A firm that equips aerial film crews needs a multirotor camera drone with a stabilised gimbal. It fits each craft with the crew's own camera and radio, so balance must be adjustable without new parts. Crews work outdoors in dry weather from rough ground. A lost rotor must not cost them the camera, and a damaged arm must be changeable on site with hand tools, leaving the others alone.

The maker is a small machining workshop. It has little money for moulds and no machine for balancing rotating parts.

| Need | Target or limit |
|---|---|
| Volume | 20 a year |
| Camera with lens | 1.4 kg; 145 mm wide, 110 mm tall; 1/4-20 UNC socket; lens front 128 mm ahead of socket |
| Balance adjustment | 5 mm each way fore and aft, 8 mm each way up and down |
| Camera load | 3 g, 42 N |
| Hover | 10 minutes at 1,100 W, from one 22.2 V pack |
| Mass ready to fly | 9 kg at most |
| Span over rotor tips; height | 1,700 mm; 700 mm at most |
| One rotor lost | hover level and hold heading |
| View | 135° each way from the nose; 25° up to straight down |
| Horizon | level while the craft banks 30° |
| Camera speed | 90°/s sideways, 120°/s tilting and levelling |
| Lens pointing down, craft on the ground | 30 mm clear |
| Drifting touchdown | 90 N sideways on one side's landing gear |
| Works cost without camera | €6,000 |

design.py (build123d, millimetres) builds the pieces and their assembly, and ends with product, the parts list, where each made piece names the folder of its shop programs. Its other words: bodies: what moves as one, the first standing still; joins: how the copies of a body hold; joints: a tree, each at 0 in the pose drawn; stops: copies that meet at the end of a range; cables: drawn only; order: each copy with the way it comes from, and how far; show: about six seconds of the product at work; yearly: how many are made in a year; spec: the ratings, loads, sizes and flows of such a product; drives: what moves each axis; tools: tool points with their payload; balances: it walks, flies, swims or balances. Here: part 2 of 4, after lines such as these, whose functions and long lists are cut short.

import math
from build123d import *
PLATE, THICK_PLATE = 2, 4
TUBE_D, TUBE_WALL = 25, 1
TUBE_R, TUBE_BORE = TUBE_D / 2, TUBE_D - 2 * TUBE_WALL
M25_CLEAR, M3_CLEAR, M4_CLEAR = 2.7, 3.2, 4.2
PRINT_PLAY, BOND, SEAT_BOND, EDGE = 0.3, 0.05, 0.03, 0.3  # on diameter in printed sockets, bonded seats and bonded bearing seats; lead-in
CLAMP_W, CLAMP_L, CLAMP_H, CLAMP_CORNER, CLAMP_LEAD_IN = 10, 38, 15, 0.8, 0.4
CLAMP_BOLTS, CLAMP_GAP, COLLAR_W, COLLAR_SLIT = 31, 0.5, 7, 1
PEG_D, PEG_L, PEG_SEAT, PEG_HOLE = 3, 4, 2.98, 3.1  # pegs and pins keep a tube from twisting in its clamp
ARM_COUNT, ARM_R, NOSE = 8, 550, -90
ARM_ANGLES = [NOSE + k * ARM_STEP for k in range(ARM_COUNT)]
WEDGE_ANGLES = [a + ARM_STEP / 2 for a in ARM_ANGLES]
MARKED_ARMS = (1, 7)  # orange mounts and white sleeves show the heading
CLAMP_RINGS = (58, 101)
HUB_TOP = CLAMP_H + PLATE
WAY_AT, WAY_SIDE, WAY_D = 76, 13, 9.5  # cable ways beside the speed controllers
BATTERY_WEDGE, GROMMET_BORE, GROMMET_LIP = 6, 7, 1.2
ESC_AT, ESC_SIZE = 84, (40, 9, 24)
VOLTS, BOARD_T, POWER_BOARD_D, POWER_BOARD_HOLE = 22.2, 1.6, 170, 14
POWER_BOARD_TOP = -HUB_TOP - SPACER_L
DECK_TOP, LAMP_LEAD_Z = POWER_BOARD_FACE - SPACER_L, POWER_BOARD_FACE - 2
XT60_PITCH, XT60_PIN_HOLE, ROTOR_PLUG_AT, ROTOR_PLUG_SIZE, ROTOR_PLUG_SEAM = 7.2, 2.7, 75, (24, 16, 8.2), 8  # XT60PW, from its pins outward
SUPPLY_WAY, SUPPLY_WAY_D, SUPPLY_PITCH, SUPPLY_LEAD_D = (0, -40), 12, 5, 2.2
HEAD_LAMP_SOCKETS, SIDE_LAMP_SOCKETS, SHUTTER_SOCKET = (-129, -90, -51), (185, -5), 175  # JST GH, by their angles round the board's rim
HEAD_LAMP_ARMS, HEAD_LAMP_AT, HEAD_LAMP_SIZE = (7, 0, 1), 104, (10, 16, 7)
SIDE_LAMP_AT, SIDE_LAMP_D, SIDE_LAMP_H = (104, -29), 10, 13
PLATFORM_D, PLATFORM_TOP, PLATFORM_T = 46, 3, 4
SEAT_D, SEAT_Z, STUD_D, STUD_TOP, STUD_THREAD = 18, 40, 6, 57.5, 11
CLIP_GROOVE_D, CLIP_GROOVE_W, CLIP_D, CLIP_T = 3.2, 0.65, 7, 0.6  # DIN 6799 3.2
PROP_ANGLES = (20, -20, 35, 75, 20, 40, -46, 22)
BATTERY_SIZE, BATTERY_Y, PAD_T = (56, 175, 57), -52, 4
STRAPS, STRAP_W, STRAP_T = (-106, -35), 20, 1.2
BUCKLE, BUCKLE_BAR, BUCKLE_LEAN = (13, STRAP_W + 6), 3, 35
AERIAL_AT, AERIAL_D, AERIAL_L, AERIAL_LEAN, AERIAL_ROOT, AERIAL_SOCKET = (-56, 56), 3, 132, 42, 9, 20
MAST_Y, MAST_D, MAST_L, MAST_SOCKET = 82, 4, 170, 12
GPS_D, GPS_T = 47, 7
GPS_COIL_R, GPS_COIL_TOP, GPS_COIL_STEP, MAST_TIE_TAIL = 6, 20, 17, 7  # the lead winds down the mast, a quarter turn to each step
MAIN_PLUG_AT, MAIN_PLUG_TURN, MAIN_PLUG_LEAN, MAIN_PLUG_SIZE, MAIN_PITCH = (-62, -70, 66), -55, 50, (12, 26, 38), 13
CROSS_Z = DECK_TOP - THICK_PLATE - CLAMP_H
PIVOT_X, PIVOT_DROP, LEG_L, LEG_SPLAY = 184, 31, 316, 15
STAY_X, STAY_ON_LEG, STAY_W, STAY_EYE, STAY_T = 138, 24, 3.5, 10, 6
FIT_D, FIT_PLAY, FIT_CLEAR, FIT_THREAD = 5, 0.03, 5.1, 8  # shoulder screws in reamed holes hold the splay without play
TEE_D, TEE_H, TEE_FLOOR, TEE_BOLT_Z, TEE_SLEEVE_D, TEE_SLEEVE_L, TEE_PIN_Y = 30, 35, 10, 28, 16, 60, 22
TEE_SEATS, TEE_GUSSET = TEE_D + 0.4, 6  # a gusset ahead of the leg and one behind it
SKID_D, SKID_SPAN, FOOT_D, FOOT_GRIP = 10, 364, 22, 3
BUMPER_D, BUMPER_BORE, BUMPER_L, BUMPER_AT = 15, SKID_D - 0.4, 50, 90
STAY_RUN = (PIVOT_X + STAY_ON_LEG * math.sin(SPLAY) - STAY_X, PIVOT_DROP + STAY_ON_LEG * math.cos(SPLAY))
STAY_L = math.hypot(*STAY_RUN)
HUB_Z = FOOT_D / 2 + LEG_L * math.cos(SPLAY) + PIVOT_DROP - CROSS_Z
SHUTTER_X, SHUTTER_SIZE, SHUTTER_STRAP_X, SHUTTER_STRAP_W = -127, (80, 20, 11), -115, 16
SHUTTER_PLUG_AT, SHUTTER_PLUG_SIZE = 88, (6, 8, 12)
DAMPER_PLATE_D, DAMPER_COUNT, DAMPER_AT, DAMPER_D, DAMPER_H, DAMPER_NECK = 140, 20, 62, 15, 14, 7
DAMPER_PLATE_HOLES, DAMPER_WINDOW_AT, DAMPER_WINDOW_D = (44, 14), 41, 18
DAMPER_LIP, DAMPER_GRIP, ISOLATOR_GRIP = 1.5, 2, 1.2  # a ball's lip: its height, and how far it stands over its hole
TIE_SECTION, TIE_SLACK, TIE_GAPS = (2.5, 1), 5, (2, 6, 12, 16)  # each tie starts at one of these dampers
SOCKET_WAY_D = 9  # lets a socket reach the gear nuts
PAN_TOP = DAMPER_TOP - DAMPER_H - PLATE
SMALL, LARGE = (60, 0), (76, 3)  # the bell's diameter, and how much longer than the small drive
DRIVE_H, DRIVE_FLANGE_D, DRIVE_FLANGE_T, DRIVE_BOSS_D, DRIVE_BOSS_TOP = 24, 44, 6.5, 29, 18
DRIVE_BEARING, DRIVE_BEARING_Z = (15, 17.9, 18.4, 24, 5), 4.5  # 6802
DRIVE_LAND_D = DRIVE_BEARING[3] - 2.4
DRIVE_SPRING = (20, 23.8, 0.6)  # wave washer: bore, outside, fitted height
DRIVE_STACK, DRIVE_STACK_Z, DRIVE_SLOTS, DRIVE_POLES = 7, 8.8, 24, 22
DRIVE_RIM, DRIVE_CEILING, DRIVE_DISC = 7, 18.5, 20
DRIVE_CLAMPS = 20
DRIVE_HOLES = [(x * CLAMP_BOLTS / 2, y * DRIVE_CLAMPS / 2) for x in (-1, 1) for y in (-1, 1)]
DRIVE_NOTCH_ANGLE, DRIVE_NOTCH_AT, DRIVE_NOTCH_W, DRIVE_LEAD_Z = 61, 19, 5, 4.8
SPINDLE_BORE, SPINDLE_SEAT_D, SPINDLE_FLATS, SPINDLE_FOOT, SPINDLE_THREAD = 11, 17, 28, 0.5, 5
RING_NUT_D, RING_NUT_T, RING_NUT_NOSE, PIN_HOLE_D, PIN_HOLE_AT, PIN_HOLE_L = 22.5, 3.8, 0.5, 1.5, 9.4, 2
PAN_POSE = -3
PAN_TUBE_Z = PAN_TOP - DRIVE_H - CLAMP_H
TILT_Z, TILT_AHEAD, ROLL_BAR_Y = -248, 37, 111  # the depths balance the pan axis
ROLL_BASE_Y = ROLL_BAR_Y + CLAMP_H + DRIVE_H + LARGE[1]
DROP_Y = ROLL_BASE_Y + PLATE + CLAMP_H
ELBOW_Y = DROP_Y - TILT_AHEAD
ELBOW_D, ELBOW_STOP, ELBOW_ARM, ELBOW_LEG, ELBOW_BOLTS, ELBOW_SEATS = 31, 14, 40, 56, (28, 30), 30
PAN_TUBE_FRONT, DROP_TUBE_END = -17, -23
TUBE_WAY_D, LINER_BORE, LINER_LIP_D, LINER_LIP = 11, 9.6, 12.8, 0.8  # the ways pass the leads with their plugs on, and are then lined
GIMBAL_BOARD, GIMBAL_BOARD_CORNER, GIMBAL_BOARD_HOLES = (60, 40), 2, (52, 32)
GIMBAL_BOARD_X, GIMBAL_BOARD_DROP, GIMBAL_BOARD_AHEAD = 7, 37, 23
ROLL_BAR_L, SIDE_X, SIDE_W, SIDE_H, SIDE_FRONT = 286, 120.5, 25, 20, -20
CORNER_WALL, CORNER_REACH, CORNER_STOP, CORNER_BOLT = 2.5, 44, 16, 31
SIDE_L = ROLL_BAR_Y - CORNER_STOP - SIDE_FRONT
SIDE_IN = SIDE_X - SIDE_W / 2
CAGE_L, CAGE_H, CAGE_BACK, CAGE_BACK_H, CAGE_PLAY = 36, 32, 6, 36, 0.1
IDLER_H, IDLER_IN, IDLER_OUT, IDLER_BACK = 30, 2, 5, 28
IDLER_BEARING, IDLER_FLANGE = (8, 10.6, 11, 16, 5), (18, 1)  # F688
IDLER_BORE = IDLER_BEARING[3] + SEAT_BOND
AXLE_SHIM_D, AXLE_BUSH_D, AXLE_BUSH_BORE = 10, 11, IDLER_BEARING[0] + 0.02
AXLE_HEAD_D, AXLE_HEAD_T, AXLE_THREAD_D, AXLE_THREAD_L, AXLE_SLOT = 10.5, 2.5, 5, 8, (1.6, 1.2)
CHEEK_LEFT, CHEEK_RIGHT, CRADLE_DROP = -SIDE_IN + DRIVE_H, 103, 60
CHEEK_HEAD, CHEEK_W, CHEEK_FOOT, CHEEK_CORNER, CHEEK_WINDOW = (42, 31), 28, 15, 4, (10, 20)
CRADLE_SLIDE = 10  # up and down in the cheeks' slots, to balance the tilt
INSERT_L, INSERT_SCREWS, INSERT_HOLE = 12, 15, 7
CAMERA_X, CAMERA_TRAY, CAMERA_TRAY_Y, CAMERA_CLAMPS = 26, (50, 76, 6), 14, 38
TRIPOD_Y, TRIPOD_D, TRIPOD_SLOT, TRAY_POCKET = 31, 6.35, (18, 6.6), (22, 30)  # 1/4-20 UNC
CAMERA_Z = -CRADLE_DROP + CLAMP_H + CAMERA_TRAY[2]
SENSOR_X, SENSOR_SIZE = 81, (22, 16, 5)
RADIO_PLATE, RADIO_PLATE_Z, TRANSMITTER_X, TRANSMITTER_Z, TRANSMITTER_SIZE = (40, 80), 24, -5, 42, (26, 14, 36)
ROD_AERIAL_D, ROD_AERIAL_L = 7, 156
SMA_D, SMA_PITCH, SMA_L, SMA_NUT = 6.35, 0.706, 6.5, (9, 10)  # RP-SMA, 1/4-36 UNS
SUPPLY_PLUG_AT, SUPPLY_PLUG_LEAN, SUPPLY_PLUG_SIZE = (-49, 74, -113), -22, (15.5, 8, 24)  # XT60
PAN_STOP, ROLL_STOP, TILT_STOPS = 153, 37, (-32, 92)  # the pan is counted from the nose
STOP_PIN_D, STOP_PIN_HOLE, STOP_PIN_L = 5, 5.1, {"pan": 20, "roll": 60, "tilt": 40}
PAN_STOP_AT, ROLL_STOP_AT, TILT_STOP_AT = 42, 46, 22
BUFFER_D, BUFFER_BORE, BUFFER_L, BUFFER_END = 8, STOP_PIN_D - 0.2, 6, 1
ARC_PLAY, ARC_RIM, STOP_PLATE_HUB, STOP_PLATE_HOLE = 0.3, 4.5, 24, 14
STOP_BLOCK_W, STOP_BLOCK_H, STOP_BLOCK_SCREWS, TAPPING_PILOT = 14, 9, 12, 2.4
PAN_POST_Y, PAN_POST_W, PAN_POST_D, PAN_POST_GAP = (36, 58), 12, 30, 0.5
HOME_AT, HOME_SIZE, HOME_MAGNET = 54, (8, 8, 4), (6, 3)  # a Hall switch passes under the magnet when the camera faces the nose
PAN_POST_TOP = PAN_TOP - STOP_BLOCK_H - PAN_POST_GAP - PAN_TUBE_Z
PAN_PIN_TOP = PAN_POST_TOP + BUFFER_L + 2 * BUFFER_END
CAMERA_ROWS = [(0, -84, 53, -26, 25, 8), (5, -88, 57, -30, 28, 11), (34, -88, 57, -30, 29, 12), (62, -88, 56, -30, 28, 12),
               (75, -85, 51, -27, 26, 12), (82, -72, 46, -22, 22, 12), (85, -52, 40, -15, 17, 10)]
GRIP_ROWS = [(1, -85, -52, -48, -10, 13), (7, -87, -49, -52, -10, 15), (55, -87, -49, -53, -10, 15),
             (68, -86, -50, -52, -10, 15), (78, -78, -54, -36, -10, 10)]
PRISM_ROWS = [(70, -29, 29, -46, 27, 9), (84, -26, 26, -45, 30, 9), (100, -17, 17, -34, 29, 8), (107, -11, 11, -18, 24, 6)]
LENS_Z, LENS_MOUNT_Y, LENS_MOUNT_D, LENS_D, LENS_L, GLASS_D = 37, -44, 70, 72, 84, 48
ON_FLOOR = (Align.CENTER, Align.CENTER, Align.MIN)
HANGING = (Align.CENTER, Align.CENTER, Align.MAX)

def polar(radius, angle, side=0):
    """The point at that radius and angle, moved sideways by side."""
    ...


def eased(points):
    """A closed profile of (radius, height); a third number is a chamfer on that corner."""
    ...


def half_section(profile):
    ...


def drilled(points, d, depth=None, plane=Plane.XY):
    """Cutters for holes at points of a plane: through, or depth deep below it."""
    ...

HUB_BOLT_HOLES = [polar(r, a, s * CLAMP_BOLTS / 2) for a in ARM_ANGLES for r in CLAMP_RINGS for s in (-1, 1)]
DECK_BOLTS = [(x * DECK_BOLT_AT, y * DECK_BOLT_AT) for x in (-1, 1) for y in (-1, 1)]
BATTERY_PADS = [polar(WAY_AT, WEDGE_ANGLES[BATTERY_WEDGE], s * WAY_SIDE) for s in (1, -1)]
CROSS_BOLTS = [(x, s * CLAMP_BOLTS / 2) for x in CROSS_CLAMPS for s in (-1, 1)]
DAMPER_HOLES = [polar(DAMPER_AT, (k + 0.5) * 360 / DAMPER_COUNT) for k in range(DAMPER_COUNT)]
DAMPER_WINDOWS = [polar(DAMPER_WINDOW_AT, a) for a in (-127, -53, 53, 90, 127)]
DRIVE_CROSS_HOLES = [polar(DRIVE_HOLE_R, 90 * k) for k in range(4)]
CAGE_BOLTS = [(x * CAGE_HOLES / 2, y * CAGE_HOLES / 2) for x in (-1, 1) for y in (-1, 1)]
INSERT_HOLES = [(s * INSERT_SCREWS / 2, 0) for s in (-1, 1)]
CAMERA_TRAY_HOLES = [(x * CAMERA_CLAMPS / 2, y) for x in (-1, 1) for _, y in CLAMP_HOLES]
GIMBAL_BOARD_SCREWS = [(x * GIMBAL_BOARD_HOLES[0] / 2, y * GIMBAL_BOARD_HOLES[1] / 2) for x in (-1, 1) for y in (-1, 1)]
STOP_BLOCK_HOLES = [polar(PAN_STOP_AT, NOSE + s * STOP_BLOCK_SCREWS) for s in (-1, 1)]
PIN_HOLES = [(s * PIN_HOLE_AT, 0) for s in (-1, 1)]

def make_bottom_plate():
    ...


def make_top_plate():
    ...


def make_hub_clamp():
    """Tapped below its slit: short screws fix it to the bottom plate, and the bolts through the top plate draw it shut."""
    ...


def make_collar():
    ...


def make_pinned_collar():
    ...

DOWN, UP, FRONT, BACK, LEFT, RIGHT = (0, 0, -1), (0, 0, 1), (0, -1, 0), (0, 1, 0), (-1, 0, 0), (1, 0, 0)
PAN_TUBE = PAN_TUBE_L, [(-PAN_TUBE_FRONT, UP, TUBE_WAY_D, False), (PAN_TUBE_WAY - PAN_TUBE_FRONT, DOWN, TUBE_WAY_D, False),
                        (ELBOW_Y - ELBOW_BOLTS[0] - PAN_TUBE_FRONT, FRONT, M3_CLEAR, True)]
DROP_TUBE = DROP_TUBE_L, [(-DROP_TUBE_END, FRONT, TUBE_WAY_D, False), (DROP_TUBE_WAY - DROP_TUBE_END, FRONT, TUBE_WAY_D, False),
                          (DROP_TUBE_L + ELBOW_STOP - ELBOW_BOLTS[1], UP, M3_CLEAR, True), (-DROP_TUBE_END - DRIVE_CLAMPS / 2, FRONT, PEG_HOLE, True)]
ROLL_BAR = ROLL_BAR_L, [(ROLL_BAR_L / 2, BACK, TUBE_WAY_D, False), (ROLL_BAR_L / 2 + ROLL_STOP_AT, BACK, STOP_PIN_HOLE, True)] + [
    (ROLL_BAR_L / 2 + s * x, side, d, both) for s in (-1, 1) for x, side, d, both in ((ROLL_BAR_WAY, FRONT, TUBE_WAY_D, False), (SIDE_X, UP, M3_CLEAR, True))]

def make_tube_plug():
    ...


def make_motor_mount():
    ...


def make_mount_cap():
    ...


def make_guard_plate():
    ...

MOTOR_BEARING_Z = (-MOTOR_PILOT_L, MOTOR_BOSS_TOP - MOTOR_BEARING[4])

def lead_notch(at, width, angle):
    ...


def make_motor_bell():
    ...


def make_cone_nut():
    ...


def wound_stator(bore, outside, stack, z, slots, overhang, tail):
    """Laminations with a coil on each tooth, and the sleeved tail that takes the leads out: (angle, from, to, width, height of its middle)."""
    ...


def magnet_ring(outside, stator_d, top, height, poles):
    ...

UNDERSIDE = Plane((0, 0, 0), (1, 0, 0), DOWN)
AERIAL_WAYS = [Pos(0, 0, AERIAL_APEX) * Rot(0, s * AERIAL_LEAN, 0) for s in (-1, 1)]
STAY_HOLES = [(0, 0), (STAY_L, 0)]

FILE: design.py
def stay_blank():
    with BuildPart() as blank:
        with BuildSketch() as outline:
            Rectangle(STAY_L, STAY_W, align=(Align.MIN, Align.CENTER))
            with Locations(*STAY_HOLES):
                Circle(STAY_EYE / 2)
            fillet([v for v in outline.vertices() if abs(abs(v.Y) - STAY_W / 2) < 0.01], 4)
        extrude(amount=STAY_T)
    return blank.part


def make_stay():
    with BuildPart() as stay:
        add(stay_blank())
        add(drilled(STAY_HOLES, FIT_D), mode=Mode.SUBTRACT)
    return stay.part


def make_tee():
    with BuildPart() as tee:
        revolve(half_section(eased([(0, -4), (6, -4), (TEE_D / 2, TEE_FLOOR - 1), (TEE_D / 2, TEE_H, 0.5), (0, TEE_H)])), Axis.Z)
        Cylinder(TEE_SLEEVE_D / 2, TEE_SLEEVE_L, rotation=(90, 0, 0))
        with BuildSketch(Plane.YZ):
            foot, head = TEE_SLEEVE_L / 2 - 1, TEE_D / 2 - 1
            Polygon((-foot, 0), (foot, 0), (foot, TEE_SLEEVE_D / 2), (head, TEE_H - 1), (-head, TEE_H - 1), (-foot, TEE_SLEEVE_D / 2), align=None)
        extrude(amount=TEE_GUSSET / 2, both=True)
        with Locations((0, 0, TEE_BOLT_Z)):
            Cylinder(4, TEE_SEATS, rotation=(0, 90, 0))
        with Locations((0, TEE_PIN_Y, 0)):
            Cylinder(3.8, TEE_SLEEVE_D + 1, rotation=(0, 90, 0))
        r = (TUBE_D + PRINT_PLAY) / 2
        revolve(half_section([(0, TEE_FLOOR), (r, TEE_FLOOR), (r, TEE_H - 0.5), (r + 0.5, TEE_H), (0, TEE_H)]), Axis.Z, mode=Mode.SUBTRACT)
        add(drilled([(0, 0)], SKID_D + PRINT_PLAY, plane=Plane.XZ), mode=Mode.SUBTRACT)
        add(drilled([(0, TEE_BOLT_Z), (TEE_PIN_Y, 0)], M3_CLEAR, plane=Plane.YZ), mode=Mode.SUBTRACT)
    return tee.part


def foot_socket():
    return drilled([(0, 0)], SKID_D - 0.2, FOOT_D / 2 + FOOT_GRIP, Plane.XY.offset(FOOT_GRIP))[0]


def make_ball_foot():
    with BuildPart() as foot:
        Sphere(FOOT_D / 2)
        add(foot_socket(), mode=Mode.SUBTRACT)
    return foot.part


def sleeve(bore, outside, length):
    with BuildPart() as ring:
        with BuildSketch():
            Circle(outside / 2)
            Circle(bore / 2, mode=Mode.SUBTRACT)
        extrude(amount=length)
    return ring.part


def make_skid_bumper():
    return sleeve(BUMPER_BORE, BUMPER_D, BUMPER_L)


# ---------------------------------------------------------------- gimbal drives

def damper_plate(screws, hole, ways, way_d):
    with BuildPart() as plate:
        Cylinder(DAMPER_PLATE_D / 2, PLATE, align=ON_FLOOR)
        add(drilled(DAMPER_HOLES, DAMPER_NECK), mode=Mode.SUBTRACT)
        add(drilled(DAMPER_WINDOWS, DAMPER_WINDOW_D), mode=Mode.SUBTRACT)
        add(drilled([(0, 0)], hole), mode=Mode.SUBTRACT)
        add(drilled(ways, way_d), mode=Mode.SUBTRACT)
        add(drilled(screws, M3_CLEAR), mode=Mode.SUBTRACT)
    return plate.part


def make_upper_damper_plate():
    return damper_plate(CROSS_BOLTS, DAMPER_PLATE_HOLES[0], [SUPPLY_WAY], SUPPLY_WAY_D)


def make_lower_damper_plate():
    return damper_plate(DRIVE_HOLES + STOP_BLOCK_HOLES, DAMPER_PLATE_HOLES[1], CROSS_BOLTS, SOCKET_WAY_D)


def drive_base_profile(size):
    """The lower outer ring sits on the land; a wave washer presses the upper one away from it, and it is bonded under that preload."""
    top, seat, land = DRIVE_BOSS_TOP + size[1], (DRIVE_BEARING[3] + SEAT_BOND) / 2, DRIVE_LAND_D / 2
    low, high = DRIVE_BEARING_Z + DRIVE_BEARING[4], top - DRIVE_BEARING[4] - DRIVE_SPRING[2]
    return eased([(seat, 0, 0.5), (DRIVE_FLANGE_D / 2, 0, EDGE), (DRIVE_FLANGE_D / 2, DRIVE_FLANGE_T, EDGE), (DRIVE_BOSS_D / 2 + 1, DRIVE_FLANGE_T),
                  (DRIVE_BOSS_D / 2 + 1, DRIVE_STACK_Z), (DRIVE_BOSS_D / 2, DRIVE_STACK_Z), (DRIVE_BOSS_D / 2, top, 0.5), (seat, top, 0.5),
                  (seat, high), (land, high), (land, low), (seat, low)])


def drive_bell_profile(size):
    r, more = size[0] / 2, size[1]
    top, ring_top = DRIVE_DISC + more, DRIVE_STACK_Z + DRIVE_STACK + more + 1
    return eased([(r - 1, DRIVE_RIM, EDGE), (r, DRIVE_RIM, 0.2), (r, top, 0.6), (SPINDLE_SEAT_D / 2, top, 0.4), (SPINDLE_SEAT_D / 2, DRIVE_CEILING + more),
                  (r - 2, DRIVE_CEILING + more), (r - 2, ring_top), (r - 1, ring_top)])


def spindle_profile(size):
    """The load is screwed to the spindle's own flange; the bell is bonded under it, and carries only the motor's torque."""
    top, flange, shoulder = (z + size[1] for z in (DRIVE_H, DRIVE_DISC, DRIVE_BOSS_TOP))
    seat = (SPINDLE_SEAT_D - BOND) / 2
    return eased([(SPINDLE_BORE / 2, SPINDLE_FOOT, 0.5), (DRIVE_BEARING[0] / 2, SPINDLE_FOOT, 0.7), (DRIVE_BEARING[0] / 2, shoulder), (seat, shoulder, EDGE),
                  (seat, flange), (DRIVE_FLANGE_D / 2, flange, EDGE), (DRIVE_FLANGE_D / 2, top, EDGE), (SPINDLE_BORE / 2, top, 0.8)])


def spacer_profile(size):
    """The sleeve between the two inner rings, through which the ring nut draws the spindle tight."""
    length = DRIVE_BOSS_TOP + size[1] - DRIVE_BEARING_Z - 2 * DRIVE_BEARING[4]
    bore, outside = (DRIVE_BEARING[0] + 0.1) / 2, DRIVE_BEARING[1] / 2
    return eased([(bore, 0, EDGE), (outside, 0, 0.2), (outside, length, 0.2), (bore, length, EDGE)])


RING_NUT = eased([(DRIVE_BEARING[0] / 2, 0), (RING_NUT_D / 2, 0, EDGE), (RING_NUT_D / 2, RING_NUT_T - RING_NUT_NOSE), (DRIVE_BEARING[1] / 2, RING_NUT_T - RING_NUT_NOSE),
                  (DRIVE_BEARING[1] / 2, RING_NUT_T), (DRIVE_BEARING[0] / 2, RING_NUT_T)])


def make_drive_base(size=SMALL):
    with BuildPart() as base:
        revolve(half_section(drive_base_profile(size)), Axis.Z)
        extrude(lead_notch(DRIVE_NOTCH_AT, DRIVE_NOTCH_W, DRIVE_NOTCH_ANGLE), DRIVE_FLANGE_T, mode=Mode.SUBTRACT)
        add(drilled(DRIVE_HOLES + (DRIVE_CROSS_HOLES if size == SMALL else []), 3), mode=Mode.SUBTRACT)
    return base.part


def make_drive_bell(size=SMALL):
    with BuildPart() as bell:
        revolve(half_section(drive_bell_profile(size)), Axis.Z)
        add(drilled(DRIVE_HOLES, M3_CLEAR), mode=Mode.SUBTRACT)
    return bell.part


def make_drive_spindle(size=SMALL):
    with BuildPart() as spindle:
        revolve(half_section(spindle_profile(size)), Axis.Z)
        Box(2 * DRIVE_FLANGE_D, SPINDLE_FLATS, 4 * DRIVE_H, mode=Mode.INTERSECT)
        add(drilled(DRIVE_HOLES, 3), mode=Mode.SUBTRACT)
    return spindle.part


def make_drive_spacer(size=SMALL):
    with BuildPart() as spacer:
        revolve(half_section(spacer_profile(size)), Axis.Z)
    return spacer.part


def make_roll_spacer():
    return make_drive_spacer(LARGE)


def make_roll_base():
    return make_drive_base(LARGE)


def make_roll_bell():
    return make_drive_bell(LARGE)


def make_roll_spindle():
    return make_drive_spindle(LARGE)


def make_ring_nut():
    with BuildPart() as nut:
        revolve(half_section(RING_NUT), Axis.Z)
        add(drilled(PIN_HOLES, PIN_HOLE_D, PIN_HOLE_L, UNDERSIDE), mode=Mode.SUBTRACT)
    return nut.part


def make_drive_stator(size):
    return wound_stator(DRIVE_BOSS_D, size[0] - 8, DRIVE_STACK + size[1], DRIVE_STACK_Z, DRIVE_SLOTS, 1.5,
                        (DRIVE_NOTCH_ANGLE, DRIVE_NOTCH_AT, DRIVE_FLANGE_D / 2, DRIVE_NOTCH_W - 1, DRIVE_LEAD_Z))


def make_drive_magnets(size):
    stack = DRIVE_STACK + size[1]
    return magnet_ring(size[0] - 2, size[0] - 8, DRIVE_STACK_Z + stack + 1, stack + 2, DRIVE_POLES)


# ---------------------------------------------------------------- gimbal frame

def make_elbow():
    """Joins pan tube (toward -y) and drop tube (toward -z), and carries the gimbal board."""
    ways = ((Rot(90, 0, 0), ELBOW_ARM), (Rot(180, 0, 0), ELBOW_LEG))
    bolts = [(-ELBOW_BOLTS[0], 0), (0, -ELBOW_BOLTS[1])]
    face = Plane.XZ.offset(ELBOW_D / 2 - 2)
    screws = [(x + GIMBAL_BOARD_X, z - GIMBAL_BOARD_DROP) for x, z in GIMBAL_BOARD_SCREWS]
    r = (TUBE_D + PRINT_PLAY) / 2
    with BuildPart() as elbow:
        Box(ELBOW_D + 1, ELBOW_D + 1, ELBOW_D + 1)
        fillet(elbow.edges(), 11)
        for way, length in ways:
            with Locations(way):
                Cylinder(ELBOW_D / 2, length, align=ON_FLOOR)
        for side in (Plane.YZ, Plane.YZ.reverse()):
            add([cutter for y, z in bolts for cutter in drilled([(0, 0)], 9, 2, Plane(Vector(0, y, z) + side.z_dir * (ELBOW_SEATS / 2 + 2), z_dir=side.z_dir))], mode=Mode.SUBTRACT)
        with BuildSketch(face):
            with Locations((GIMBAL_BOARD_X, -GIMBAL_BOARD_DROP)):
                RectangleRounded(*GIMBAL_BOARD, 3.5)
        extrude(amount=3)
        with BuildSketch(face):
            with Locations(*screws):
                Circle(3.2)
        extrude(amount=GIMBAL_BOARD_AHEAD - ELBOW_D / 2 + 2)
        for way, length in ways:
            with Locations(way):
                Cylinder(r - 2, length, align=ON_FLOOR, mode=Mode.SUBTRACT)
            with Locations(way * Pos(0, 0, ELBOW_STOP)):
                Cylinder(r, length, align=ON_FLOOR, mode=Mode.SUBTRACT)
            with Locations(way * Pos(0, 0, length - 0.6)):
                Cone(r, r + 0.6, 0.6, align=ON_FLOOR, mode=Mode.SUBTRACT)
        add(drilled(bolts, M3_CLEAR, plane=Plane.YZ), mode=Mode.SUBTRACT)
        add(drilled(screws, TAPPING_PILOT, plane=Plane.XZ), mode=Mode.SUBTRACT)
    return elbow.part


def make_gimbal_board():
    with BuildPart() as board:
        with BuildSketch():
            RectangleRounded(*GIMBAL_BOARD, GIMBAL_BOARD_CORNER)
        extrude(amount=BOARD_T)
        add(drilled(GIMBAL_BOARD_SCREWS, M3_CLEAR), mode=Mode.SUBTRACT)
    return board.part


def make_radio_plate():
    with BuildPart() as plate:
        with BuildSketch():
            with Locations((0, RADIO_PLATE_Z)):
                RectangleRounded(*RADIO_PLATE, 5)
        extrude(amount=PLATE)
        add(drilled(DRIVE_HOLES, M3_CLEAR), mode=Mode.SUBTRACT)
    return plate.part


def stop_arc(radius, start, end, rim=0):
    """The slot in which a buffer travels from one angle to the other, or the land round it."""
    short = math.degrees(ARC_PLAY / radius)
    with BuildSketch() as arc:
        with BuildLine() as path:
            CenterArc((0, 0), radius, start + short, end - start - 2 * short)
        SlotArc(path.wire(), BUFFER_D + 2 * (ARC_PLAY + rim))
    return arc.sketch


def make_roll_stop_plate():
    """Lies between the roll drive and its collars."""
    with BuildPart() as plate:
        with BuildSketch() as outline:
            Circle(STOP_PLATE_HUB)
            Polygon((0, -STOP_PLATE_HUB / 2), polar(ROLL_STOP_AT, -ROLL_STOP), (ROLL_STOP_AT, 0), polar(ROLL_STOP_AT, ROLL_STOP), (0, STOP_PLATE_HUB / 2), align=None)
            add(stop_arc(ROLL_STOP_AT, -ROLL_STOP, ROLL_STOP, ARC_RIM))
            fillet([v for v in outline.vertices() if v.X > 0 and math.hypot(v.X, v.Y) < ROLL_STOP_AT], 4)
            add(stop_arc(ROLL_STOP_AT, -ROLL_STOP, ROLL_STOP), mode=Mode.SUBTRACT)
            Circle(STOP_PLATE_HOLE / 2, mode=Mode.SUBTRACT)
        extrude(amount=PLATE)
        add(drilled(DRIVE_HOLES, M3_CLEAR), mode=Mode.SUBTRACT)
    return plate.part


def make_pan_stop():
    """Fills the part of the circle that the pan may not enter; it hangs under the lower damper plate."""
    half = 180 - PAN_STOP - math.degrees(math.asin(BUFFER_D / 2 / PAN_STOP_AT))
    with BuildPart() as block:
        with BuildSketch(Plane.XZ.rotated((0, 0, NOSE - half))):
            with Locations((PAN_STOP_AT, -STOP_BLOCK_H / 2)):
                Rectangle(STOP_BLOCK_W, STOP_BLOCK_H)
        revolve(axis=Axis.Z, revolution_arc=2 * half)
        add(drilled(STOP_BLOCK_HOLES, TAPPING_PILOT), mode=Mode.SUBTRACT)
    return block.part


def make_pan_post():
    """A ring on the pan tube (along y) whose post carries the stop pin and the home switch."""
    start, end = PAN_POST_Y
    with BuildPart() as post:
        with BuildSketch(Plane.XZ.offset(-start)):
            Circle(PAN_POST_D / 2)
            Rectangle(PAN_POST_W, PAN_POST_TOP, align=(Align.CENTER, Align.MIN))
            Circle((TUBE_D + PRINT_PLAY) / 2, mode=Mode.SUBTRACT)
        extrude(amount=start - end)
        chamfer([edge for edge in post.edges().filter_by(GeomType.CIRCLE) if edge.radius < TUBE_R + PRINT_PLAY], 0.5)
        add(drilled([(0, PAN_STOP_AT)], STOP_PIN_D + PRINT_PLAY / 2, STOP_PIN_L["pan"], Plane.XY.offset(PAN_PIN_TOP)), mode=Mode.SUBTRACT)
    return post.part


def make_stop_buffer():
    return sleeve(BUFFER_BORE, BUFFER_D, BUFFER_L)


CORNER_W, CORNER_D = SIDE_W + 2 * CORNER_WALL, TUBE_D + 2 * CORNER_WALL
CORNER_HOLES, CORNER_SEATS = [(0, 0), (0, -CORNER_BOLT)], CORNER_D + 0.4


def make_corner():
    """Joins the roll bar (along x) and a side tube (toward -y)."""
    with BuildPart() as corner:
        Cylinder(CORNER_D / 2, CORNER_W, rotation=(0, 90, 0))
        with BuildSketch(Plane.XZ):
            Rectangle(CORNER_W, SIDE_H + 2 * CORNER_WALL)
        extrude(amount=CORNER_REACH)
        with Locations(*CORNER_HOLES):
            Cylinder(4.5, CORNER_SEATS)
        add(drilled([(0, 0)], TUBE_D + PRINT_PLAY, plane=Plane.YZ), mode=Mode.SUBTRACT)
        with BuildSketch(Plane.XZ.offset(CORNER_STOP)):
            Rectangle(SIDE_W + PRINT_PLAY, SIDE_H + PRINT_PLAY)
        extrude(amount=CORNER_REACH, mode=Mode.SUBTRACT)
        add(drilled(CORNER_HOLES, M3_CLEAR), mode=Mode.SUBTRACT)
    return corner.part


def cage_back():
    with BuildSketch() as back:
        RectangleRounded(CAGE_BACK_H, CAGE_L, 3)
    return back.sketch


def cage_rails():
    with BuildSketch() as rails:
        RectangleRounded(CAGE_H, CAGE_L, 2)
        Rectangle(SIDE_H + CAGE_PLAY, 2 * CAGE_L, mode=Mode.SUBTRACT)
    return rails.sketch


def make_tilt_cage():
    """A channel that presses the side tube against the tilt drive's base, which lies at z = 0."""
    with BuildPart() as cage:
        extrude(Pos(0, 0, -SIDE_W) * cage_back(), CAGE_BACK, dir=DOWN)
        extrude(Pos(0, 0, -SIDE_W) * cage_rails(), SIDE_W - CLAMP_GAP, dir=UP)
        add(drilled(CAGE_BOLTS, M3_CLEAR), mode=Mode.SUBTRACT)
    return cage.part


IDLER_FACE = SIDE_IN - IDLER_IN
IDLER_SEAT = SIDE_X + SIDE_W / 2 + IDLER_OUT - 2


def make_idler_block():
    """Caps the right side tube, round the axle's bush and the tilt's stop pin."""
    with BuildPart() as block:
        front = SIDE_FRONT - 2.5
        with Locations(((IDLER_OUT - IDLER_IN) / 2, (front + IDLER_BACK) / 2, 0)):
            Box(SIDE_W + IDLER_IN + IDLER_OUT, IDLER_BACK - front, IDLER_H)
        fillet(block.edges().filter_by(Axis.X), 3)
        with BuildSketch(Plane.XZ.offset(-SIDE_FRONT)):
            Rectangle(SIDE_W + PRINT_PLAY, SIDE_H + PRINT_PLAY)
        extrude(amount=-SIDE_L, mode=Mode.SUBTRACT)
        add(drilled([(0, 0)], AXLE_BUSH_D + PRINT_PLAY, plane=Plane.YZ), mode=Mode.SUBTRACT)
        add(drilled([(TILT_STOP_AT, 0)], STOP_PIN_D + PRINT_PLAY, plane=Plane.YZ), mode=Mode.SUBTRACT)
    return block.part


AXLE_START = CHEEK_RIGHT - THICK_PLATE
AXLE_STEP = SIDE_X + SIDE_W / 2 - 0.2 - AXLE_START
AXLE_END = IDLER_SEAT - AXLE_START + AXLE_THREAD_L - 1
TILT_AXLE = eased([(0, -AXLE_HEAD_T), (AXLE_HEAD_D / 2, -AXLE_HEAD_T, EDGE), (AXLE_HEAD_D / 2, 0), (IDLER_BEARING[0] / 2, 0), (IDLER_BEARING[0] / 2, AXLE_STEP, EDGE),
                   (AXLE_THREAD_D / 2, AXLE_STEP), (AXLE_THREAD_D / 2, AXLE_END, 0.6), (0, AXLE_END)])


BUSH_L, BUSH_STEP, BUSH_HOLE = IDLER_SEAT - IDLER_FACE, AXLE_START + AXLE_STEP + 0.5 - IDLER_FACE, AXLE_THREAD_D + 0.3
BUSH_PILOT, BUSH_FLOOR = IDLER_BEARING[0] - 0.2, BUSH_STEP + 0.5
AXLE_BUSH = eased([(AXLE_BUSH_BORE / 2, 0), (AXLE_BUSH_D / 2, 0, 0.2), (AXLE_BUSH_D / 2, BUSH_L, EDGE), (BUSH_HOLE / 2, BUSH_L), (BUSH_HOLE / 2, BUSH_FLOOR),
                   (BUSH_PILOT / 2, BUSH_FLOOR), (BUSH_PILOT / 2, BUSH_STEP), (AXLE_BUSH_BORE / 2, BUSH_STEP)])


def make_axle_bush():
    """Bonded through the side tube, so that the axle's nut clamps metal on metal."""
    with BuildPart() as bush:
        revolve(half_section(AXLE_BUSH), Axis.Z)
    return bush.part


def make_tilt_axle():
    with BuildPart() as axle:
        revolve(half_section(TILT_AXLE), Axis.Z)
        with Locations((0, 0, -AXLE_HEAD_T)):
            Box(AXLE_SLOT[0], 2 * AXLE_HEAD_D, AXLE_SLOT[1], align=ON_FLOOR, mode=Mode.SUBTRACT)
    return axle.part


def cheek(head_holes, head_d, driven):
    """A side plate of the cradle; y is up, and the tilt axis is at its origin."""
    with BuildPart() as plate:
        with BuildSketch() as outline:
            Rectangle(CHEEK_W, CRADLE_DROP + CHEEK_FOOT, align=(Align.CENTER, Align.MAX))
            fillet(outline.vertices().group_by(Axis.Y)[0], CHEEK_CORNER)
            if driven:
                RectangleRounded(*CHEEK_HEAD, 5)
                w, h = CHEEK_HEAD[0] / 2, CHEEK_HEAD[1] / 2 - 5
                Polygon((-w, -h), (-CHEEK_W / 2, -CRADLE_DROP), (CHEEK_W / 2, -CRADLE_DROP), (w, -h), align=None)
                with Locations((0, -CRADLE_DROP / 2)):
                    SlotOverall(CHEEK_WINDOW[1], CHEEK_WINDOW[0], rotation=90, mode=Mode.SUBTRACT)
            else:
                Circle(CHEEK_W / 2)
                add(stop_arc(TILT_STOP_AT, -TILT_STOPS[1], -TILT_STOPS[0], ARC_RIM))
                corners = outline.vertices().filter_by(lambda v: v.X > 0 and v.Y > -CRADLE_DROP)
                fillet([corners.sort_by(Axis.Y)[0], corners.sort_by(Axis.X)[0]], CHEEK_CORNER)
                add(stop_arc(TILT_STOP_AT, -TILT_STOPS[1], -TILT_STOPS[0]), mode=Mode.SUBTRACT)
            with Locations(*[(x, y - CRADLE_DROP) for x, y in INSERT_HOLES]):
                SlotCenterToCenter(2 * CRADLE_SLIDE, M3_CLEAR, rotation=90, mode=Mode.SUBTRACT)
        extrude(amount=THICK_PLATE)
        add(drilled(head_holes, head_d), mode=Mode.SUBTRACT)
    return plate.part


def make_drive_cheek():
    return cheek(DRIVE_HOLES, M3_CLEAR, True)


def make_idler_cheek():
    return cheek([(0, 0)], IDLER_BORE, False)


CRADLE_INSERT = eased([(INSERT_HOLE / 2, 0), ((TUBE_BORE - 0.1) / 2, 0, EDGE), ((TUBE_BORE - 0.1) / 2, INSERT_L, 0.6), (INSERT_HOLE / 2, INSERT_L)])


def make_cradle_insert():
    with BuildPart() as insert:
        revolve(half_section(CRADLE_INSERT), Axis.Z)
        add(drilled(INSERT_HOLES, 3), mode=Mode.SUBTRACT)
    return insert.part


def make_camera_tray():
    with BuildPart() as tray:
        with BuildSketch():
            with Locations((0, CAMERA_TRAY_Y)):
                RectangleRounded(*CAMERA_TRAY[:2], 5)
            with Locations((0, TRIPOD_Y)):
                SlotOverall(*TRIPOD_SLOT, rotation=90, mode=Mode.SUBTRACT)
            RectangleRounded(*TRAY_POCKET, 5, mode=Mode.SUBTRACT)
        extrude(amount=CAMERA_TRAY[2])
        add(drilled(CAMERA_TRAY_HOLES, 3), mode=Mode.SUBTRACT)
    return tray.part


# ---------------------------------------------------------------- bought units

def case(size, corner=2, edge=0.8):
    """The housing of an electronic unit, standing on z = 0."""
    with BuildPart() as unit:
        with BuildSketch():
            RectangleRounded(size[0], size[1], corner)
        extrude(amount=size[2])
        chamfer(unit.edges().group_by(Axis.Z)[-1], edge)
    return unit.part


def make_speed_controller():
    with BuildPart() as esc:
        add(case(ESC_SIZE))
        with Locations(*[(0, ESC_SIZE[1] / 2, z) for z in (5, 9, 13, 17)]):
            Box(ESC_SIZE[0] - 12, 3, 2, mode=Mode.SUBTRACT)
    return esc.part

def make_battery():
    with BuildPart() as pack:
        Box(*BATTERY_SIZE, align=ON_FLOOR)
        fillet(pack.edges().filter_by(Axis.X), 9)
        fillet([e for e in pack.edges() if abs(abs(e.center().X) - BATTERY_SIZE[0] / 2) < 0.01], 2)
    return pack.part


def make_battery_strap():
    height = BATTERY_SIZE[2] + PAD_T + PLATE
    with BuildPart() as strap:
        with BuildSketch(Plane.XZ):
            with Locations((0, height / 2)):
                RectangleRounded(BATTERY_SIZE[0] + 2 * STRAP_T, height + 2 * STRAP_T, STRAP_T + 1)
                Rectangle(BATTERY_SIZE[0], height, mode=Mode.SUBTRACT)
        extrude(amount=STRAP_W / 2, both=True)
        with BuildSketch(Plane((BATTERY_SIZE[0] / 2 - 6, 0, height + 0.2)).rotated((0, -BUCKLE_LEAN, 0))):
            with Locations((BUCKLE[0] / 2 + 2, 0)):
                RectangleRounded(*BUCKLE, 2.5)
                Rectangle(*(size - 2 * BUCKLE_BAR for size in BUCKLE), mode=Mode.SUBTRACT)
            Rectangle(4, STRAP_W, align=(Align.MIN, Align.CENTER))
        extrude(amount=BUCKLE_BAR)
    return strap.part


def make_shutter_strap():
    with BuildPart() as strap:
        for grow, mode in ((STRAP_T, Mode.ADD), (0, Mode.SUBTRACT)):
            with BuildSketch(Plane.YZ):
                Circle(TUBE_R + grow)
                w, low = SHUTTER_SIZE[1] / 2 + grow, -TUBE_R - SHUTTER_SIZE[2] - grow
                Polygon((-TUBE_R - grow, -1), (-w, low), (w, low), (TUBE_R + grow, -1), align=None)
            extrude(amount=SHUTTER_STRAP_W / 2, both=True, mode=mode)
    return strap.part


def make_gps():
    with BuildPart() as gps:
        r = GPS_D / 2
        revolve(half_section(eased([(0, 0), (r - 6, 0), (r, 2), (r, 4.5, 1), (r - 9, GPS_T), (0, GPS_T)])), Axis.Z)
    return gps.part


def rubber_ball(d, height, neck, grip):
    """A hollow damping ball that buttons into two plates."""
    r, n, lip, end = d / 2, neck / 2, neck / 2 + grip, PLATE + DAMPER_LIP
    with BuildPart() as ball:
        with BuildSketch(Plane.XZ):
            with BuildLine():
                Polyline((lip, 0), (n, 0), (n, -PLATE), (lip, -PLATE), (n, -end), (n / 2, -end), (n / 2, height + end),
                         (n, height + end), (lip, height + PLATE), (n, height + PLATE), (n, height), (lip, height))
                ThreePointArc((lip, height), (r, height / 2), (lip, 0))
            make_face()
        revolve(axis=Axis.Z)
    return ball.part


def grommet(d, plate, holes, bore):
    r, lip = d / 2, GROMMET_LIP
    with BuildPart() as ring:
        revolve(half_section(eased([(0, -lip), (r + lip, -lip, 0.8), (r + lip, 0), (r, 0), (r, plate), (r + lip, plate), (r + lip, plate + lip, 0.8), (0, plate + lip)])), Axis.Z)
        add(drilled(holes, bore), mode=Mode.SUBTRACT)
    return ring.part


def make_way_grommet():
    return grommet(WAY_D, PLATE, [(0, 0)], GROMMET_BORE)


def make_cable_clamp():
    """Grips the gimbal's two supply leads in the upper damper plate."""
    return grommet(SUPPLY_WAY_D, PLATE, [(s * SUPPLY_PITCH / 2, 0) for s in (-1, 1)], SUPPLY_LEAD_D)


def make_way_liner():
    """Lines a cable way in the top of a tube that runs along x."""
    inner = TUBE_BORE / 2
    with BuildPart() as liner:
        for d, low, high in ((LINER_LIP_D, inner - LINER_LIP, inner), (TUBE_WAY_D, inner, TUBE_R), (LINER_LIP_D, TUBE_R, TUBE_R + LINER_LIP)):
            with BuildPart():
                with BuildSketch(Plane.YZ):
                    Circle(high)
                    Circle(low, mode=Mode.SUBTRACT)
                extrude(amount=d, both=True)
                Cylinder(d / 2, TUBE_D, align=ON_FLOOR, mode=Mode.INTERSECT)
        add(drilled([(0, 0)], LINER_BORE), mode=Mode.SUBTRACT)
    return liner.part


def make_safety_tie():
    """A slack loop through two neighbouring dampers, which keeps the gimbal if they tear; it hangs from z = 0."""
    (width, t), height = TIE_SECTION, DAMPER_H + 2 * (PLATE + DAMPER_LIP) + TIE_SLACK
    span = math.dist(*DAMPER_HOLES[:2])
    with BuildPart() as tie:
        with BuildSketch(Plane.YZ):
            with Locations((0, -height / 2)):
                RectangleRounded(span + t, height + 2 * t, t + 1)
                RectangleRounded(span - t, height, 1, mode=Mode.SUBTRACT)
        extrude(amount=width / 2, both=True)
        Box(width + 2, 4.5, 3.5, align=ON_FLOOR)
    return tie.part


def make_mast_tie():
    """Holds the GPS lead, which passes on its -x side, to the mast."""
    width, t = TIE_SECTION
    with BuildPart() as tie:
        with BuildSketch():
            with Locations((-GPS_COIL_R / 2, 0)):
                SlotCenterToCenter(GPS_COIL_R, MAST_D + 2 * t)
                SlotCenterToCenter(GPS_COIL_R, MAST_D, mode=Mode.SUBTRACT)
        extrude(amount=width / 2, both=True)
        with Locations((-GPS_COIL_R / 2, -MAST_D / 2 - t / 2, 0)):
            Box(4.5, 3.5, width + 2, align=(Align.CENTER, Align.MAX, Align.CENTER))
        with Locations((-GPS_COIL_R / 2, -MAST_D / 2 - 2.5, 0)):
            Box(MAST_TIE_TAIL, t, width, align=(Align.MAX, Align.CENTER, Align.CENTER))
    return tie.part


def make_head_lamp():
    with BuildPart() as lamp:
        Box(*HEAD_LAMP_SIZE, align=HANGING)
        with Locations(*[(HEAD_LAMP_SIZE[0] / 2, s * HEAD_LAMP_SIZE[1] / 4, -HEAD_LAMP_SIZE[2] / 2) for s in (-1, 1)]):
            Sphere(3, rotation=(0, 90, 0))
    return lamp.part


def make_side_lamp():
    with BuildPart() as lamp:
        Cylinder(SIDE_LAMP_D / 2, SIDE_LAMP_H, align=ON_FLOOR)
        fillet(lamp.edges().group_by(Axis.Z)[-1], SIDE_LAMP_D / 2 - 1)
    return lamp.part


def whip(d, length):
    with BuildPart() as aerial:
        Cylinder(d / 2, length, align=ON_FLOOR)
        fillet(aerial.edges().group_by(Axis.Z)[-1], d / 3)
    return aerial.part


def make_video_transmitter():
    with BuildPart() as transmitter:
        add(case(TRANSMITTER_SIZE))
        Cylinder(SMA_D / 2, SMA_L, align=HANGING)
    return transmitter.part


def make_rod_aerial():
    with BuildPart() as aerial:
        add(whip(ROD_AERIAL_D, ROD_AERIAL_L))
        Cylinder(SMA_NUT[0] / 2, SMA_NUT[1], align=ON_FLOOR)
        add(drilled([(0, 0)], SMA_D, SMA_L + 0.5, UNDERSIDE), mode=Mode.SUBTRACT)
    return aerial.part


def mated_plug(size):
    """A plug in its socket, along z."""
    with BuildPart() as plug:
        Box(*size)
        chamfer(plug.edges().filter_by(Axis.Z), 2)
        with BuildSketch():
            Rectangle(size[0] + 2, size[1] + 2)
            Rectangle(size[0] - 1, size[1] - 1, mode=Mode.SUBTRACT)
        extrude(amount=0.4, both=True, mode=Mode.SUBTRACT)
    return plug.part


def make_rotor_plug():
    """A board socket with its plug in it, lying along x."""
    length, width, height = ROTOR_PLUG_SIZE
    with BuildPart() as plug:
        Box(*ROTOR_PLUG_SIZE, align=(Align.MIN, Align.CENTER, Align.MIN))
        chamfer(plug.edges().filter_by(Axis.X).group_by(Axis.Y)[0], 2)
        with BuildSketch(Plane.YZ.offset(ROTOR_PLUG_SEAM)):
            with Locations((0, height / 2)):
                Rectangle(width + 2, height + 2)
                Rectangle(width - 1, height - 1, mode=Mode.SUBTRACT)
        extrude(amount=0.4, both=True, mode=Mode.SUBTRACT)
    return plug.part


def make_tilt_sensor():
    with BuildPart() as sensor:
        with Locations((0, 0, TUBE_R - 3)):
            add(case((*SENSOR_SIZE[:2], SENSOR_SIZE[2] + 3)))
        add(drilled([(0, 0)], TUBE_D + 0.1, plane=Plane.YZ), mode=Mode.SUBTRACT)
    return sensor.part


def camera_sections(rows):
    sections = []
    for z, left, right, front, back, corner in rows:
        with BuildSketch(Plane.XY.offset(z)) as section:
            with Locations(((left + right) / 2, (front + back) / 2)):
                RectangleRounded(right - left, back - front, corner)
        sections.append(section.sketch)
    return sections


def make_camera():
    with BuildPart() as camera:
        for rows in (CAMERA_ROWS, GRIP_ROWS, PRISM_ROWS):
            loft(camera_sections(rows), ruled=True)
        with Locations((0, LENS_MOUNT_Y, LENS_Z)):
            Cylinder(LENS_MOUNT_D / 2, 20, rotation=(-90, 0, 0), align=ON_FLOOR)
        with Locations(Pos(38, 0, 82) * Rot(0, 12, 0)):  # mode dial
            Cylinder(7, 7, align=ON_FLOOR)
        with Locations(Pos(38, 0, 82) * Rot(0, 12, 0) * Pos(0, 0, 5)):
            Cylinder(10, 5, align=ON_FLOOR)
        with Locations((0, 8, 107)):  # flash shoe
            Box(19, 20, 4)
        with Locations(Pos(-68, -40, 72) * Rot(35, 0, 0)):  # shutter button
            Cylinder(5, 8)
        with Locations((-66, -24, 76)):  # thumb wheel
            Cylinder(8, 16, rotation=(0, 90, 0))
        with Locations((0, 29, 90)):  # eyecup
            Box(34, 8, 20)
        with Locations((8, 28, 36)):  # screen
            Box(66, 4, 50)
        with Locations((-48, 28, 32)):  # rear wheel
            Cylinder(14, 6, rotation=(90, 0, 0))
        with Locations((41, -31, LENS_Z)):  # lens release
            Box(8, 8, 16)
        add(drilled([(0, 0)], TRIPOD_D, 7, UNDERSIDE), mode=Mode.SUBTRACT)
    return camera.part


def make_lens():
    r = LENS_D / 2
    with BuildPart() as lens:
        revolve(half_section(eased([(0, 0), (r - 4, 0), (r - 4, 6), (r - 1.5, 10), (r - 1.5, 30), (r, 30, 0.6), (r, 58, 0.6), (r - 1.5, 58), (r - 1.5, 68), (r, 70),
                                    (r, LENS_L, 0.6), (r - 3, LENS_L), (r - 3, LENS_L - 4), (r - 6, LENS_L - 4), (GLASS_D / 2, LENS_L - 9), (GLASS_D / 2, LENS_L - 14),
                                    (0, LENS_L - 14)])), Axis.Z)
        with Locations((0, 0, 44)):  # ribs of the focus ring
            with PolarLocations(r, 36):
                Box(1.2, 2, 22, mode=Mode.SUBTRACT)
    return lens.part


def make_front_element():
    with BuildPart() as glass:
        with BuildSketch(Plane.XZ):
            with BuildLine():
                Polyline((0, 8), (0, 0), (GLASS_D / 2, 0), (GLASS_D / 2, 2))
                TangentArc((0, 8), (GLASS_D / 2, 2), tangent=(1, 0))
            make_face()
        revolve(axis=Axis.Z)
    return glass.part


# ---------------------------------------------------------------- standard parts

def screw(d, length, head, height, key, rounded):
    with BuildPart() as part:
        top = [(head / 2, height * 0.2), (head * 0.42, height * 0.62), (head * 0.25, height)] if rounded else [(head / 2, height, EDGE)]
        revolve(half_section(eased([(0, -length), (d / 2, -length, d * 0.12), (d / 2, 0), (head / 2, 0), *top, (0, height)])), Axis.Z)
        with BuildSketch(Plane.XY.offset(height)):
            RegularPolygon(key / 2, 6, major_radius=False)
        extrude(amount=-0.55 * height, mode=Mode.SUBTRACT)
    return part.part


def cap_screw(length):  # ISO 4762 M3
    return screw(3, length, 5.5, 3, 2.5, False)


def button_screw(d, length):  # ISO 7380
    return screw(d, length, *{2.5: (4.7, 1.4, 1.5), 3: (5.7, 1.65, 2), 4: (7.6, 2.2, 2.5)}[d], True)


def tapping_screw():  # 2.9 x 9.5
    with BuildPart() as part:
        revolve(half_section(eased([(0, -9.5), (0.3, -9.5), (1.45, -7.2), (1.45, 0), (2.75, 0), (2.75, 2.4, 1), (0, 2.4)])), Axis.Z)
    return part.part


def grub_screw():  # ISO 4026 M3x6
    with BuildPart() as part:
        revolve(half_section(eased([(0, -6), (1.5, -6, 0.36), (1.5, 0), (0, 0)])), Axis.Z)
        with BuildSketch():
            RegularPolygon(0.75, 6, major_radius=False)
        extrude(amount=-1.5, mode=Mode.SUBTRACT)
    return part.part


def lock_nut(d):  # ISO 10511
    flats, body, height = {3: (5.5, 2.4, 4), 4: (7, 3.2, 5), 5: (8, 4.7, 6.2)}[d]
    with BuildPart() as part:
        with BuildSketch():
            RegularPolygon(flats / 2, 6, major_radius=False)
        extrude(amount=body)
        Cylinder(flats * 0.47, height, align=ON_FLOOR)
        add(drilled([(0, 0)], d), mode=Mode.SUBTRACT)
    return part.part


def dowel(d, length):  # ISO 2338
    with BuildPart() as part:
        Cylinder(d / 2, length, align=ON_FLOOR)
        chamfer(part.edges().filter_by(GeomType.CIRCLE), d / 10)
    return part.part


def shoulder_screw(length):  # as ISO 7379, with an M4 end
    r, end = (FIT_D - FIT_PLAY) / 2, -length - FIT_THREAD
    with BuildPart() as part:
        revolve(half_section(eased([(0, end), (2, end, 0.5), (2, -length), (r, -length, 0.2), (r, 0), (4.5, 0), (4.5, 4, 0.5), (0, 4)])), Axis.Z)
        with BuildSketch(Plane.XY.offset(4)):
            RegularPolygon(1.5, 6, major_radius=False)
        extrude(amount=-2.5, mode=Mode.SUBTRACT)
    return part.part


def disc_magnet(d, height):
    with BuildPart() as part:
        Cylinder(d / 2, height, align=ON_FLOOR)
    return part.part


def e_clip():
    with BuildPart() as part:
        with BuildSketch():
            Circle(CLIP_D / 2)
            Circle(CLIP_GROOVE_D / 2, mode=Mode.SUBTRACT)
            Polygon((0, -1.2), (CLIP_D, -2.2), (CLIP_D, 2.2), (0, 1.2), align=None, mode=Mode.SUBTRACT)
        extrude(amount=CLIP_T)
    return part.part


def inner_ring(bearing):
    return sleeve(bearing[0], bearing[1], bearing[4])


def outer_ring(bearing, flange=None):
    _, _, bore, outside, width = bearing
    top = [(outside / 2, width - flange[1]), (flange[0] / 2, width - flange[1]), (flange[0] / 2, width)] if flange else [(outside / 2, width, EDGE)]
    with BuildPart() as ring:
        revolve(half_section(eased([(bore / 2, 0), (outside / 2, 0, EDGE), *top, (bore / 2, width)])), Axis.Z)
    return ring.part


# ---------------------------------------------------------------- places

def each(places, piece):
    return [place * piece for place in places]


def spots(frame, points, z=0, turn=Location()):
    return [frame * Pos(x, y, z) * turn for x, y in points]


def moved(places, z, turn=Location()):
    return [place * Pos(0, 0, z) * turn for place in places]


FLIP = Rot(180, 0, 0)
TO_RIGHT, TO_LEFT, TO_FRONT, TO_BACK = Rot(0, 90, 0), Rot(0, -90, 0), Rot(90, 0, 0), Rot(-90, 0, 0)  # where they turn +z
HUB = Pos(0, 0, HUB_Z)
ARMS = [HUB * Rot(0, 0, a) for a in ARM_ANGLES]
WEDGES = [HUB * Rot(0, 0, a) for a in WEDGE_ANGLES]
TIPS = [arm * Pos(ARM_R, 0, 0) for arm in ARMS]
MOTORS = [tip * Pos(0, 0, PLATFORM_TOP) for tip in TIPS]
PROPS = [motor * Pos(0, 0, SEAT_Z) * Rot(0, 0, turn - a) for motor, turn, a in zip(MOTORS, PROP_ANGLES, ARM_ANGLES)]
PLAIN_ARMS = [k for k in range(ARM_COUNT) if k not in MARKED_ARMS]
HUB_CLAMPS = [arm * Pos(r, 0, 0) for arm in ARMS for r in CLAMP_RINGS]
POWER_BOARD = HUB * Pos(0, 0, POWER_BOARD_TOP) * FLIP
CROSS = HUB * Pos(0, 0, CROSS_Z)
SIDES = [CROSS * Rot(0, 0, a) for a in (0, 180)]
LEGS = [side * Pos(PIVOT_X, 0, -PIVOT_DROP) * Rot(0, -LEG_SPLAY, 0) for side in SIDES]
TEES = [leg * Pos(0, 0, -LEG_L) for leg in LEGS]
STAY_SLOPE = math.degrees(math.atan2(STAY_RUN[1], STAY_RUN[0]))
STAY_ENDS = [end * TO_FRONT for side, leg in zip(SIDES, LEGS) for end in (side * Pos(STAY_X, 0, 0), leg * Pos(0, 0, -STAY_ON_LEG))]
PIVOTS = [leg * TO_FRONT for leg in LEGS]
TEE_PINS = [tee * Pos(0, 0, TEE_BOLT_Z) * TO_RIGHT for tee in TEES]
GIMBAL = HUB * Rot(0, 0, PAN_POSE)
CENTRE = GIMBAL * Pos(0, -TILT_AHEAD, TILT_Z)
PAN = GIMBAL * Pos(0, 0, PAN_TOP - DRIVE_H)
ROLL = CENTRE * Pos(0, ROLL_BASE_Y, 0) * TO_FRONT
TILT = CENTRE * Pos(-SIDE_IN, 0, 0) * TO_RIGHT
BASES = [PAN, TILT * Rot(0, 0, 45), ROLL]
BELLS = [PAN * Rot(0, 0, -PAN_POSE), TILT * Rot(0, 0, 90), ROLL * Rot(0, 0, 90)]
DRIVE_SIZES = [SMALL, SMALL, LARGE]
DRIVE_BEARINGS = [base * Pos(0, 0, z) for base, size in zip(BASES, DRIVE_SIZES) for z in (DRIVE_BEARING_Z, DRIVE_BOSS_TOP + size[1] - DRIVE_BEARING[4])]
SPACERS = moved(BASES, DRIVE_BEARING_Z + DRIVE_BEARING[4])
ROLL_FACE = BELLS[2] * Pos(0, 0, DRIVE_H + LARGE[1]) * FLIP
STOP_PLATE = ROLL * Pos(0, 0, -PLATE)
CLAMP_FACES = [PAN, STOP_PLATE, ROLL_FACE]  # faces that carry two clamps on their -z side
CRADLE = CENTRE * Pos(CAMERA_X, 0, -CRADLE_DROP)
GIMBAL_CLAMPS = [face * Pos(0, s * DRIVE_CLAMPS / 2, -CLAMP_H) * Rot(0, 0, 90) for face in CLAMP_FACES for s in (-1, 1)] + [
    CRADLE * Pos(s * CAMERA_CLAMPS / 2, 0, 0) for s in (-1, 1)]
DROP_COLLAR = GIMBAL_CLAMPS[2]  # the lower one on the drop tube, which is pinned
PAN_ARM = GIMBAL * Pos(0, 0, PAN_TUBE_Z)
GIMBAL_TUBES = [PAN_ARM * Pos(0, PAN_TUBE_FRONT, 0) * Rot(0, 0, 90), CENTRE * Pos(0, DROP_Y, DROP_TUBE_END) * TO_LEFT, CENTRE * Pos(-ROLL_BAR_L / 2, ROLL_BAR_Y, 0)]
LINERS = [place * Location(Plane((x, 0, 0), RIGHT, side)) for place, (_, holes) in zip(GIMBAL_TUBES, (PAN_TUBE, DROP_TUBE, ROLL_BAR)) for x, side, d, _ in holes if d == TUBE_WAY_D]
STOP_PINS = {"pan": PAN_ARM * Pos(0, PAN_STOP_AT, PAN_PIN_TOP - STOP_PIN_L["pan"]), "roll": CENTRE * Pos(ROLL_STOP_AT, ROLL_BAR_Y - TUBE_R, 0) * TO_BACK,
             "tilt": CENTRE * Pos(SIDE_X + SIDE_W / 2 + IDLER_OUT, TILT_STOP_AT, 0) * TO_LEFT}
HOME_SWITCH = PAN_ARM * Pos(0, HOME_AT, PAN_POST_TOP)
ELBOW = GIMBAL * Pos(0, ELBOW_Y, PAN_TUBE_Z)
ELBOW_PINS = [ELBOW * Pos(0, -ELBOW_BOLTS[0], 0) * TO_RIGHT, ELBOW * Pos(0, 0, -ELBOW_BOLTS[1]) * TO_RIGHT]
BOARD = ELBOW * Pos(GIMBAL_BOARD_X, -GIMBAL_BOARD_AHEAD, -GIMBAL_BOARD_DROP) * TO_FRONT
CORNERS = [CENTRE * Pos(s * SIDE_X, ROLL_BAR_Y, 0) for s in (-1, 1)]
CORNER_PINS = [corner * Pos(x, y, 0) for x, y in CORNER_HOLES for corner in CORNERS]
ALONG_Y = Rot(0, 0, 90)
CRUSH_PLUGS = [*TEE_PINS, ELBOW_PINS[0] * ALONG_Y, ELBOW_PINS[1], *CORNER_PINS[:2]]
CHEEK_PLANE = Location(Plane.YZ)
CHEEKS = [CENTRE * Pos(x, 0, 0) * CHEEK_PLANE for x in (CHEEK_LEFT, AXLE_START)]
INSERTS = [CHEEKS[0] * Pos(0, -CRADLE_DROP, THICK_PLATE), CHEEKS[1] * Pos(0, -CRADLE_DROP, 0) * FLIP]
AXLE = CENTRE * Pos(AXLE_START, 0, 0) * TO_RIGHT
CAMERA = CENTRE * Pos(CAMERA_X, TRIPOD_Y, CAMERA_Z)
LENS = CAMERA * Pos(0, LENS_MOUNT_Y, LENS_Z) * TO_FRONT
RADIO = STOP_PLATE * Pos(0, 0, -2 * CLAMP_H - PLATE)
GIMBAL_BOLTS = [*spots(PAN, DRIVE_HOLES, -2 * CLAMP_H, FLIP), *spots(ROLL_FACE, DRIVE_HOLES, -2 * CLAMP_H, FLIP), *spots(CRADLE, CAMERA_TRAY_HOLES, -CLAMP_H, FLIP)]
TRANSMITTER = CENTRE * Pos(TRANSMITTER_X, DROP_Y + CLAMP_H + PLATE + TRANSMITTER_SIZE[1] / 2, TRANSMITTER_Z - TRANSMITTER_SIZE[2] / 2)
AERIALS = [HUB * Pos(*AERIAL_AT, HUB_TOP) * way * Pos(0, 0, AERIAL_ROOT) for way in AERIAL_WAYS]
MAIN_PLUG = HUB * Pos(*MAIN_PLUG_AT) * Rot(0, 0, MAIN_PLUG_TURN) * Rot(0, MAIN_PLUG_LEAN, 0)
SHUTTER_PLUG = HUB * Rot(0, 0, SHUTTER_SOCKET) * Pos(SHUTTER_PLUG_AT + SHUTTER_PLUG_SIZE[2] / 2, 0, LAMP_LEAD_Z) * TO_RIGHT
SUPPLY_PLUG = GIMBAL * Pos(*SUPPLY_PLUG_AT) * Rot(0, SUPPLY_PLUG_LEAN, 0)
SIDE_LAMPS = [(s * SIDE_LAMP_AT[0], SIDE_LAMP_AT[1]) for s in (-1, 1)]


if __name__ == "__main__":
    clamp, mount, cap, guard, cone = make_hub_clamp(), make_motor_mount(), make_mount_cap(), make_guard_plate(), make_cone_nut()
    bell, collar, nut, peg, plug = make_motor_bell(), make_collar(), lock_nut(3), dowel(PEG_D, PEG_L), make_tube_plug()
    pinned_collar, collar_pin = make_pinned_collar(), dowel(PEG_D, 2 * CLAMP_H)
    plain, marked = [TIPS[k] for k in PLAIN_ARMS], [TIPS[k] for k in MARKED_ARMS]
    motor_bearings = [motor * Pos(0, 0, z) for motor in MOTORS for z in MOTOR_BEARING_Z]
    spacer_heights = (POWER_BOARD_TOP, DECK_TOP)
    assembly = Compound(children=[
        HUB * Pos(0, 0, -HUB_TOP) * make_bottom_plate(),  # Bottom plate-1
        HUB * Pos(0, 0, CLAMP_H) * make_top_plate(),  # Top plate-1
        *each([place for z in (-HUB_TOP, CLAMP_H) for place in spots(HUB, BATTERY_PADS, z)], make_way_grommet()),  # Way grommet
        *each(HUB_CLAMPS[:2], clamp),  # Nose clamp
        *each(HUB_CLAMPS[2:], clamp),  # Hub clamp
        *each(spots(HUB, HUB_BOLT_HOLES, HUB_TOP), cap_screw(25)),  # Hub bolt
        *each(spots(HUB, HUB_BOLT_HOLES, -HUB_TOP, FLIP), button_screw(3, 8)),  # Hub screw
        *each(moved(HUB_CLAMPS[0::2], -CLAMP_H), peg),  # Hub peg
        *each([wedge * Pos(ESC_AT, 0, -CLAMP_H) for wedge in WEDGES], make_speed_controller()),  # Speed controller
        *each(spots(HUB, DECK_BOLTS, -CLAMP_H), button_screw(3, 30)),  # Deck bolt
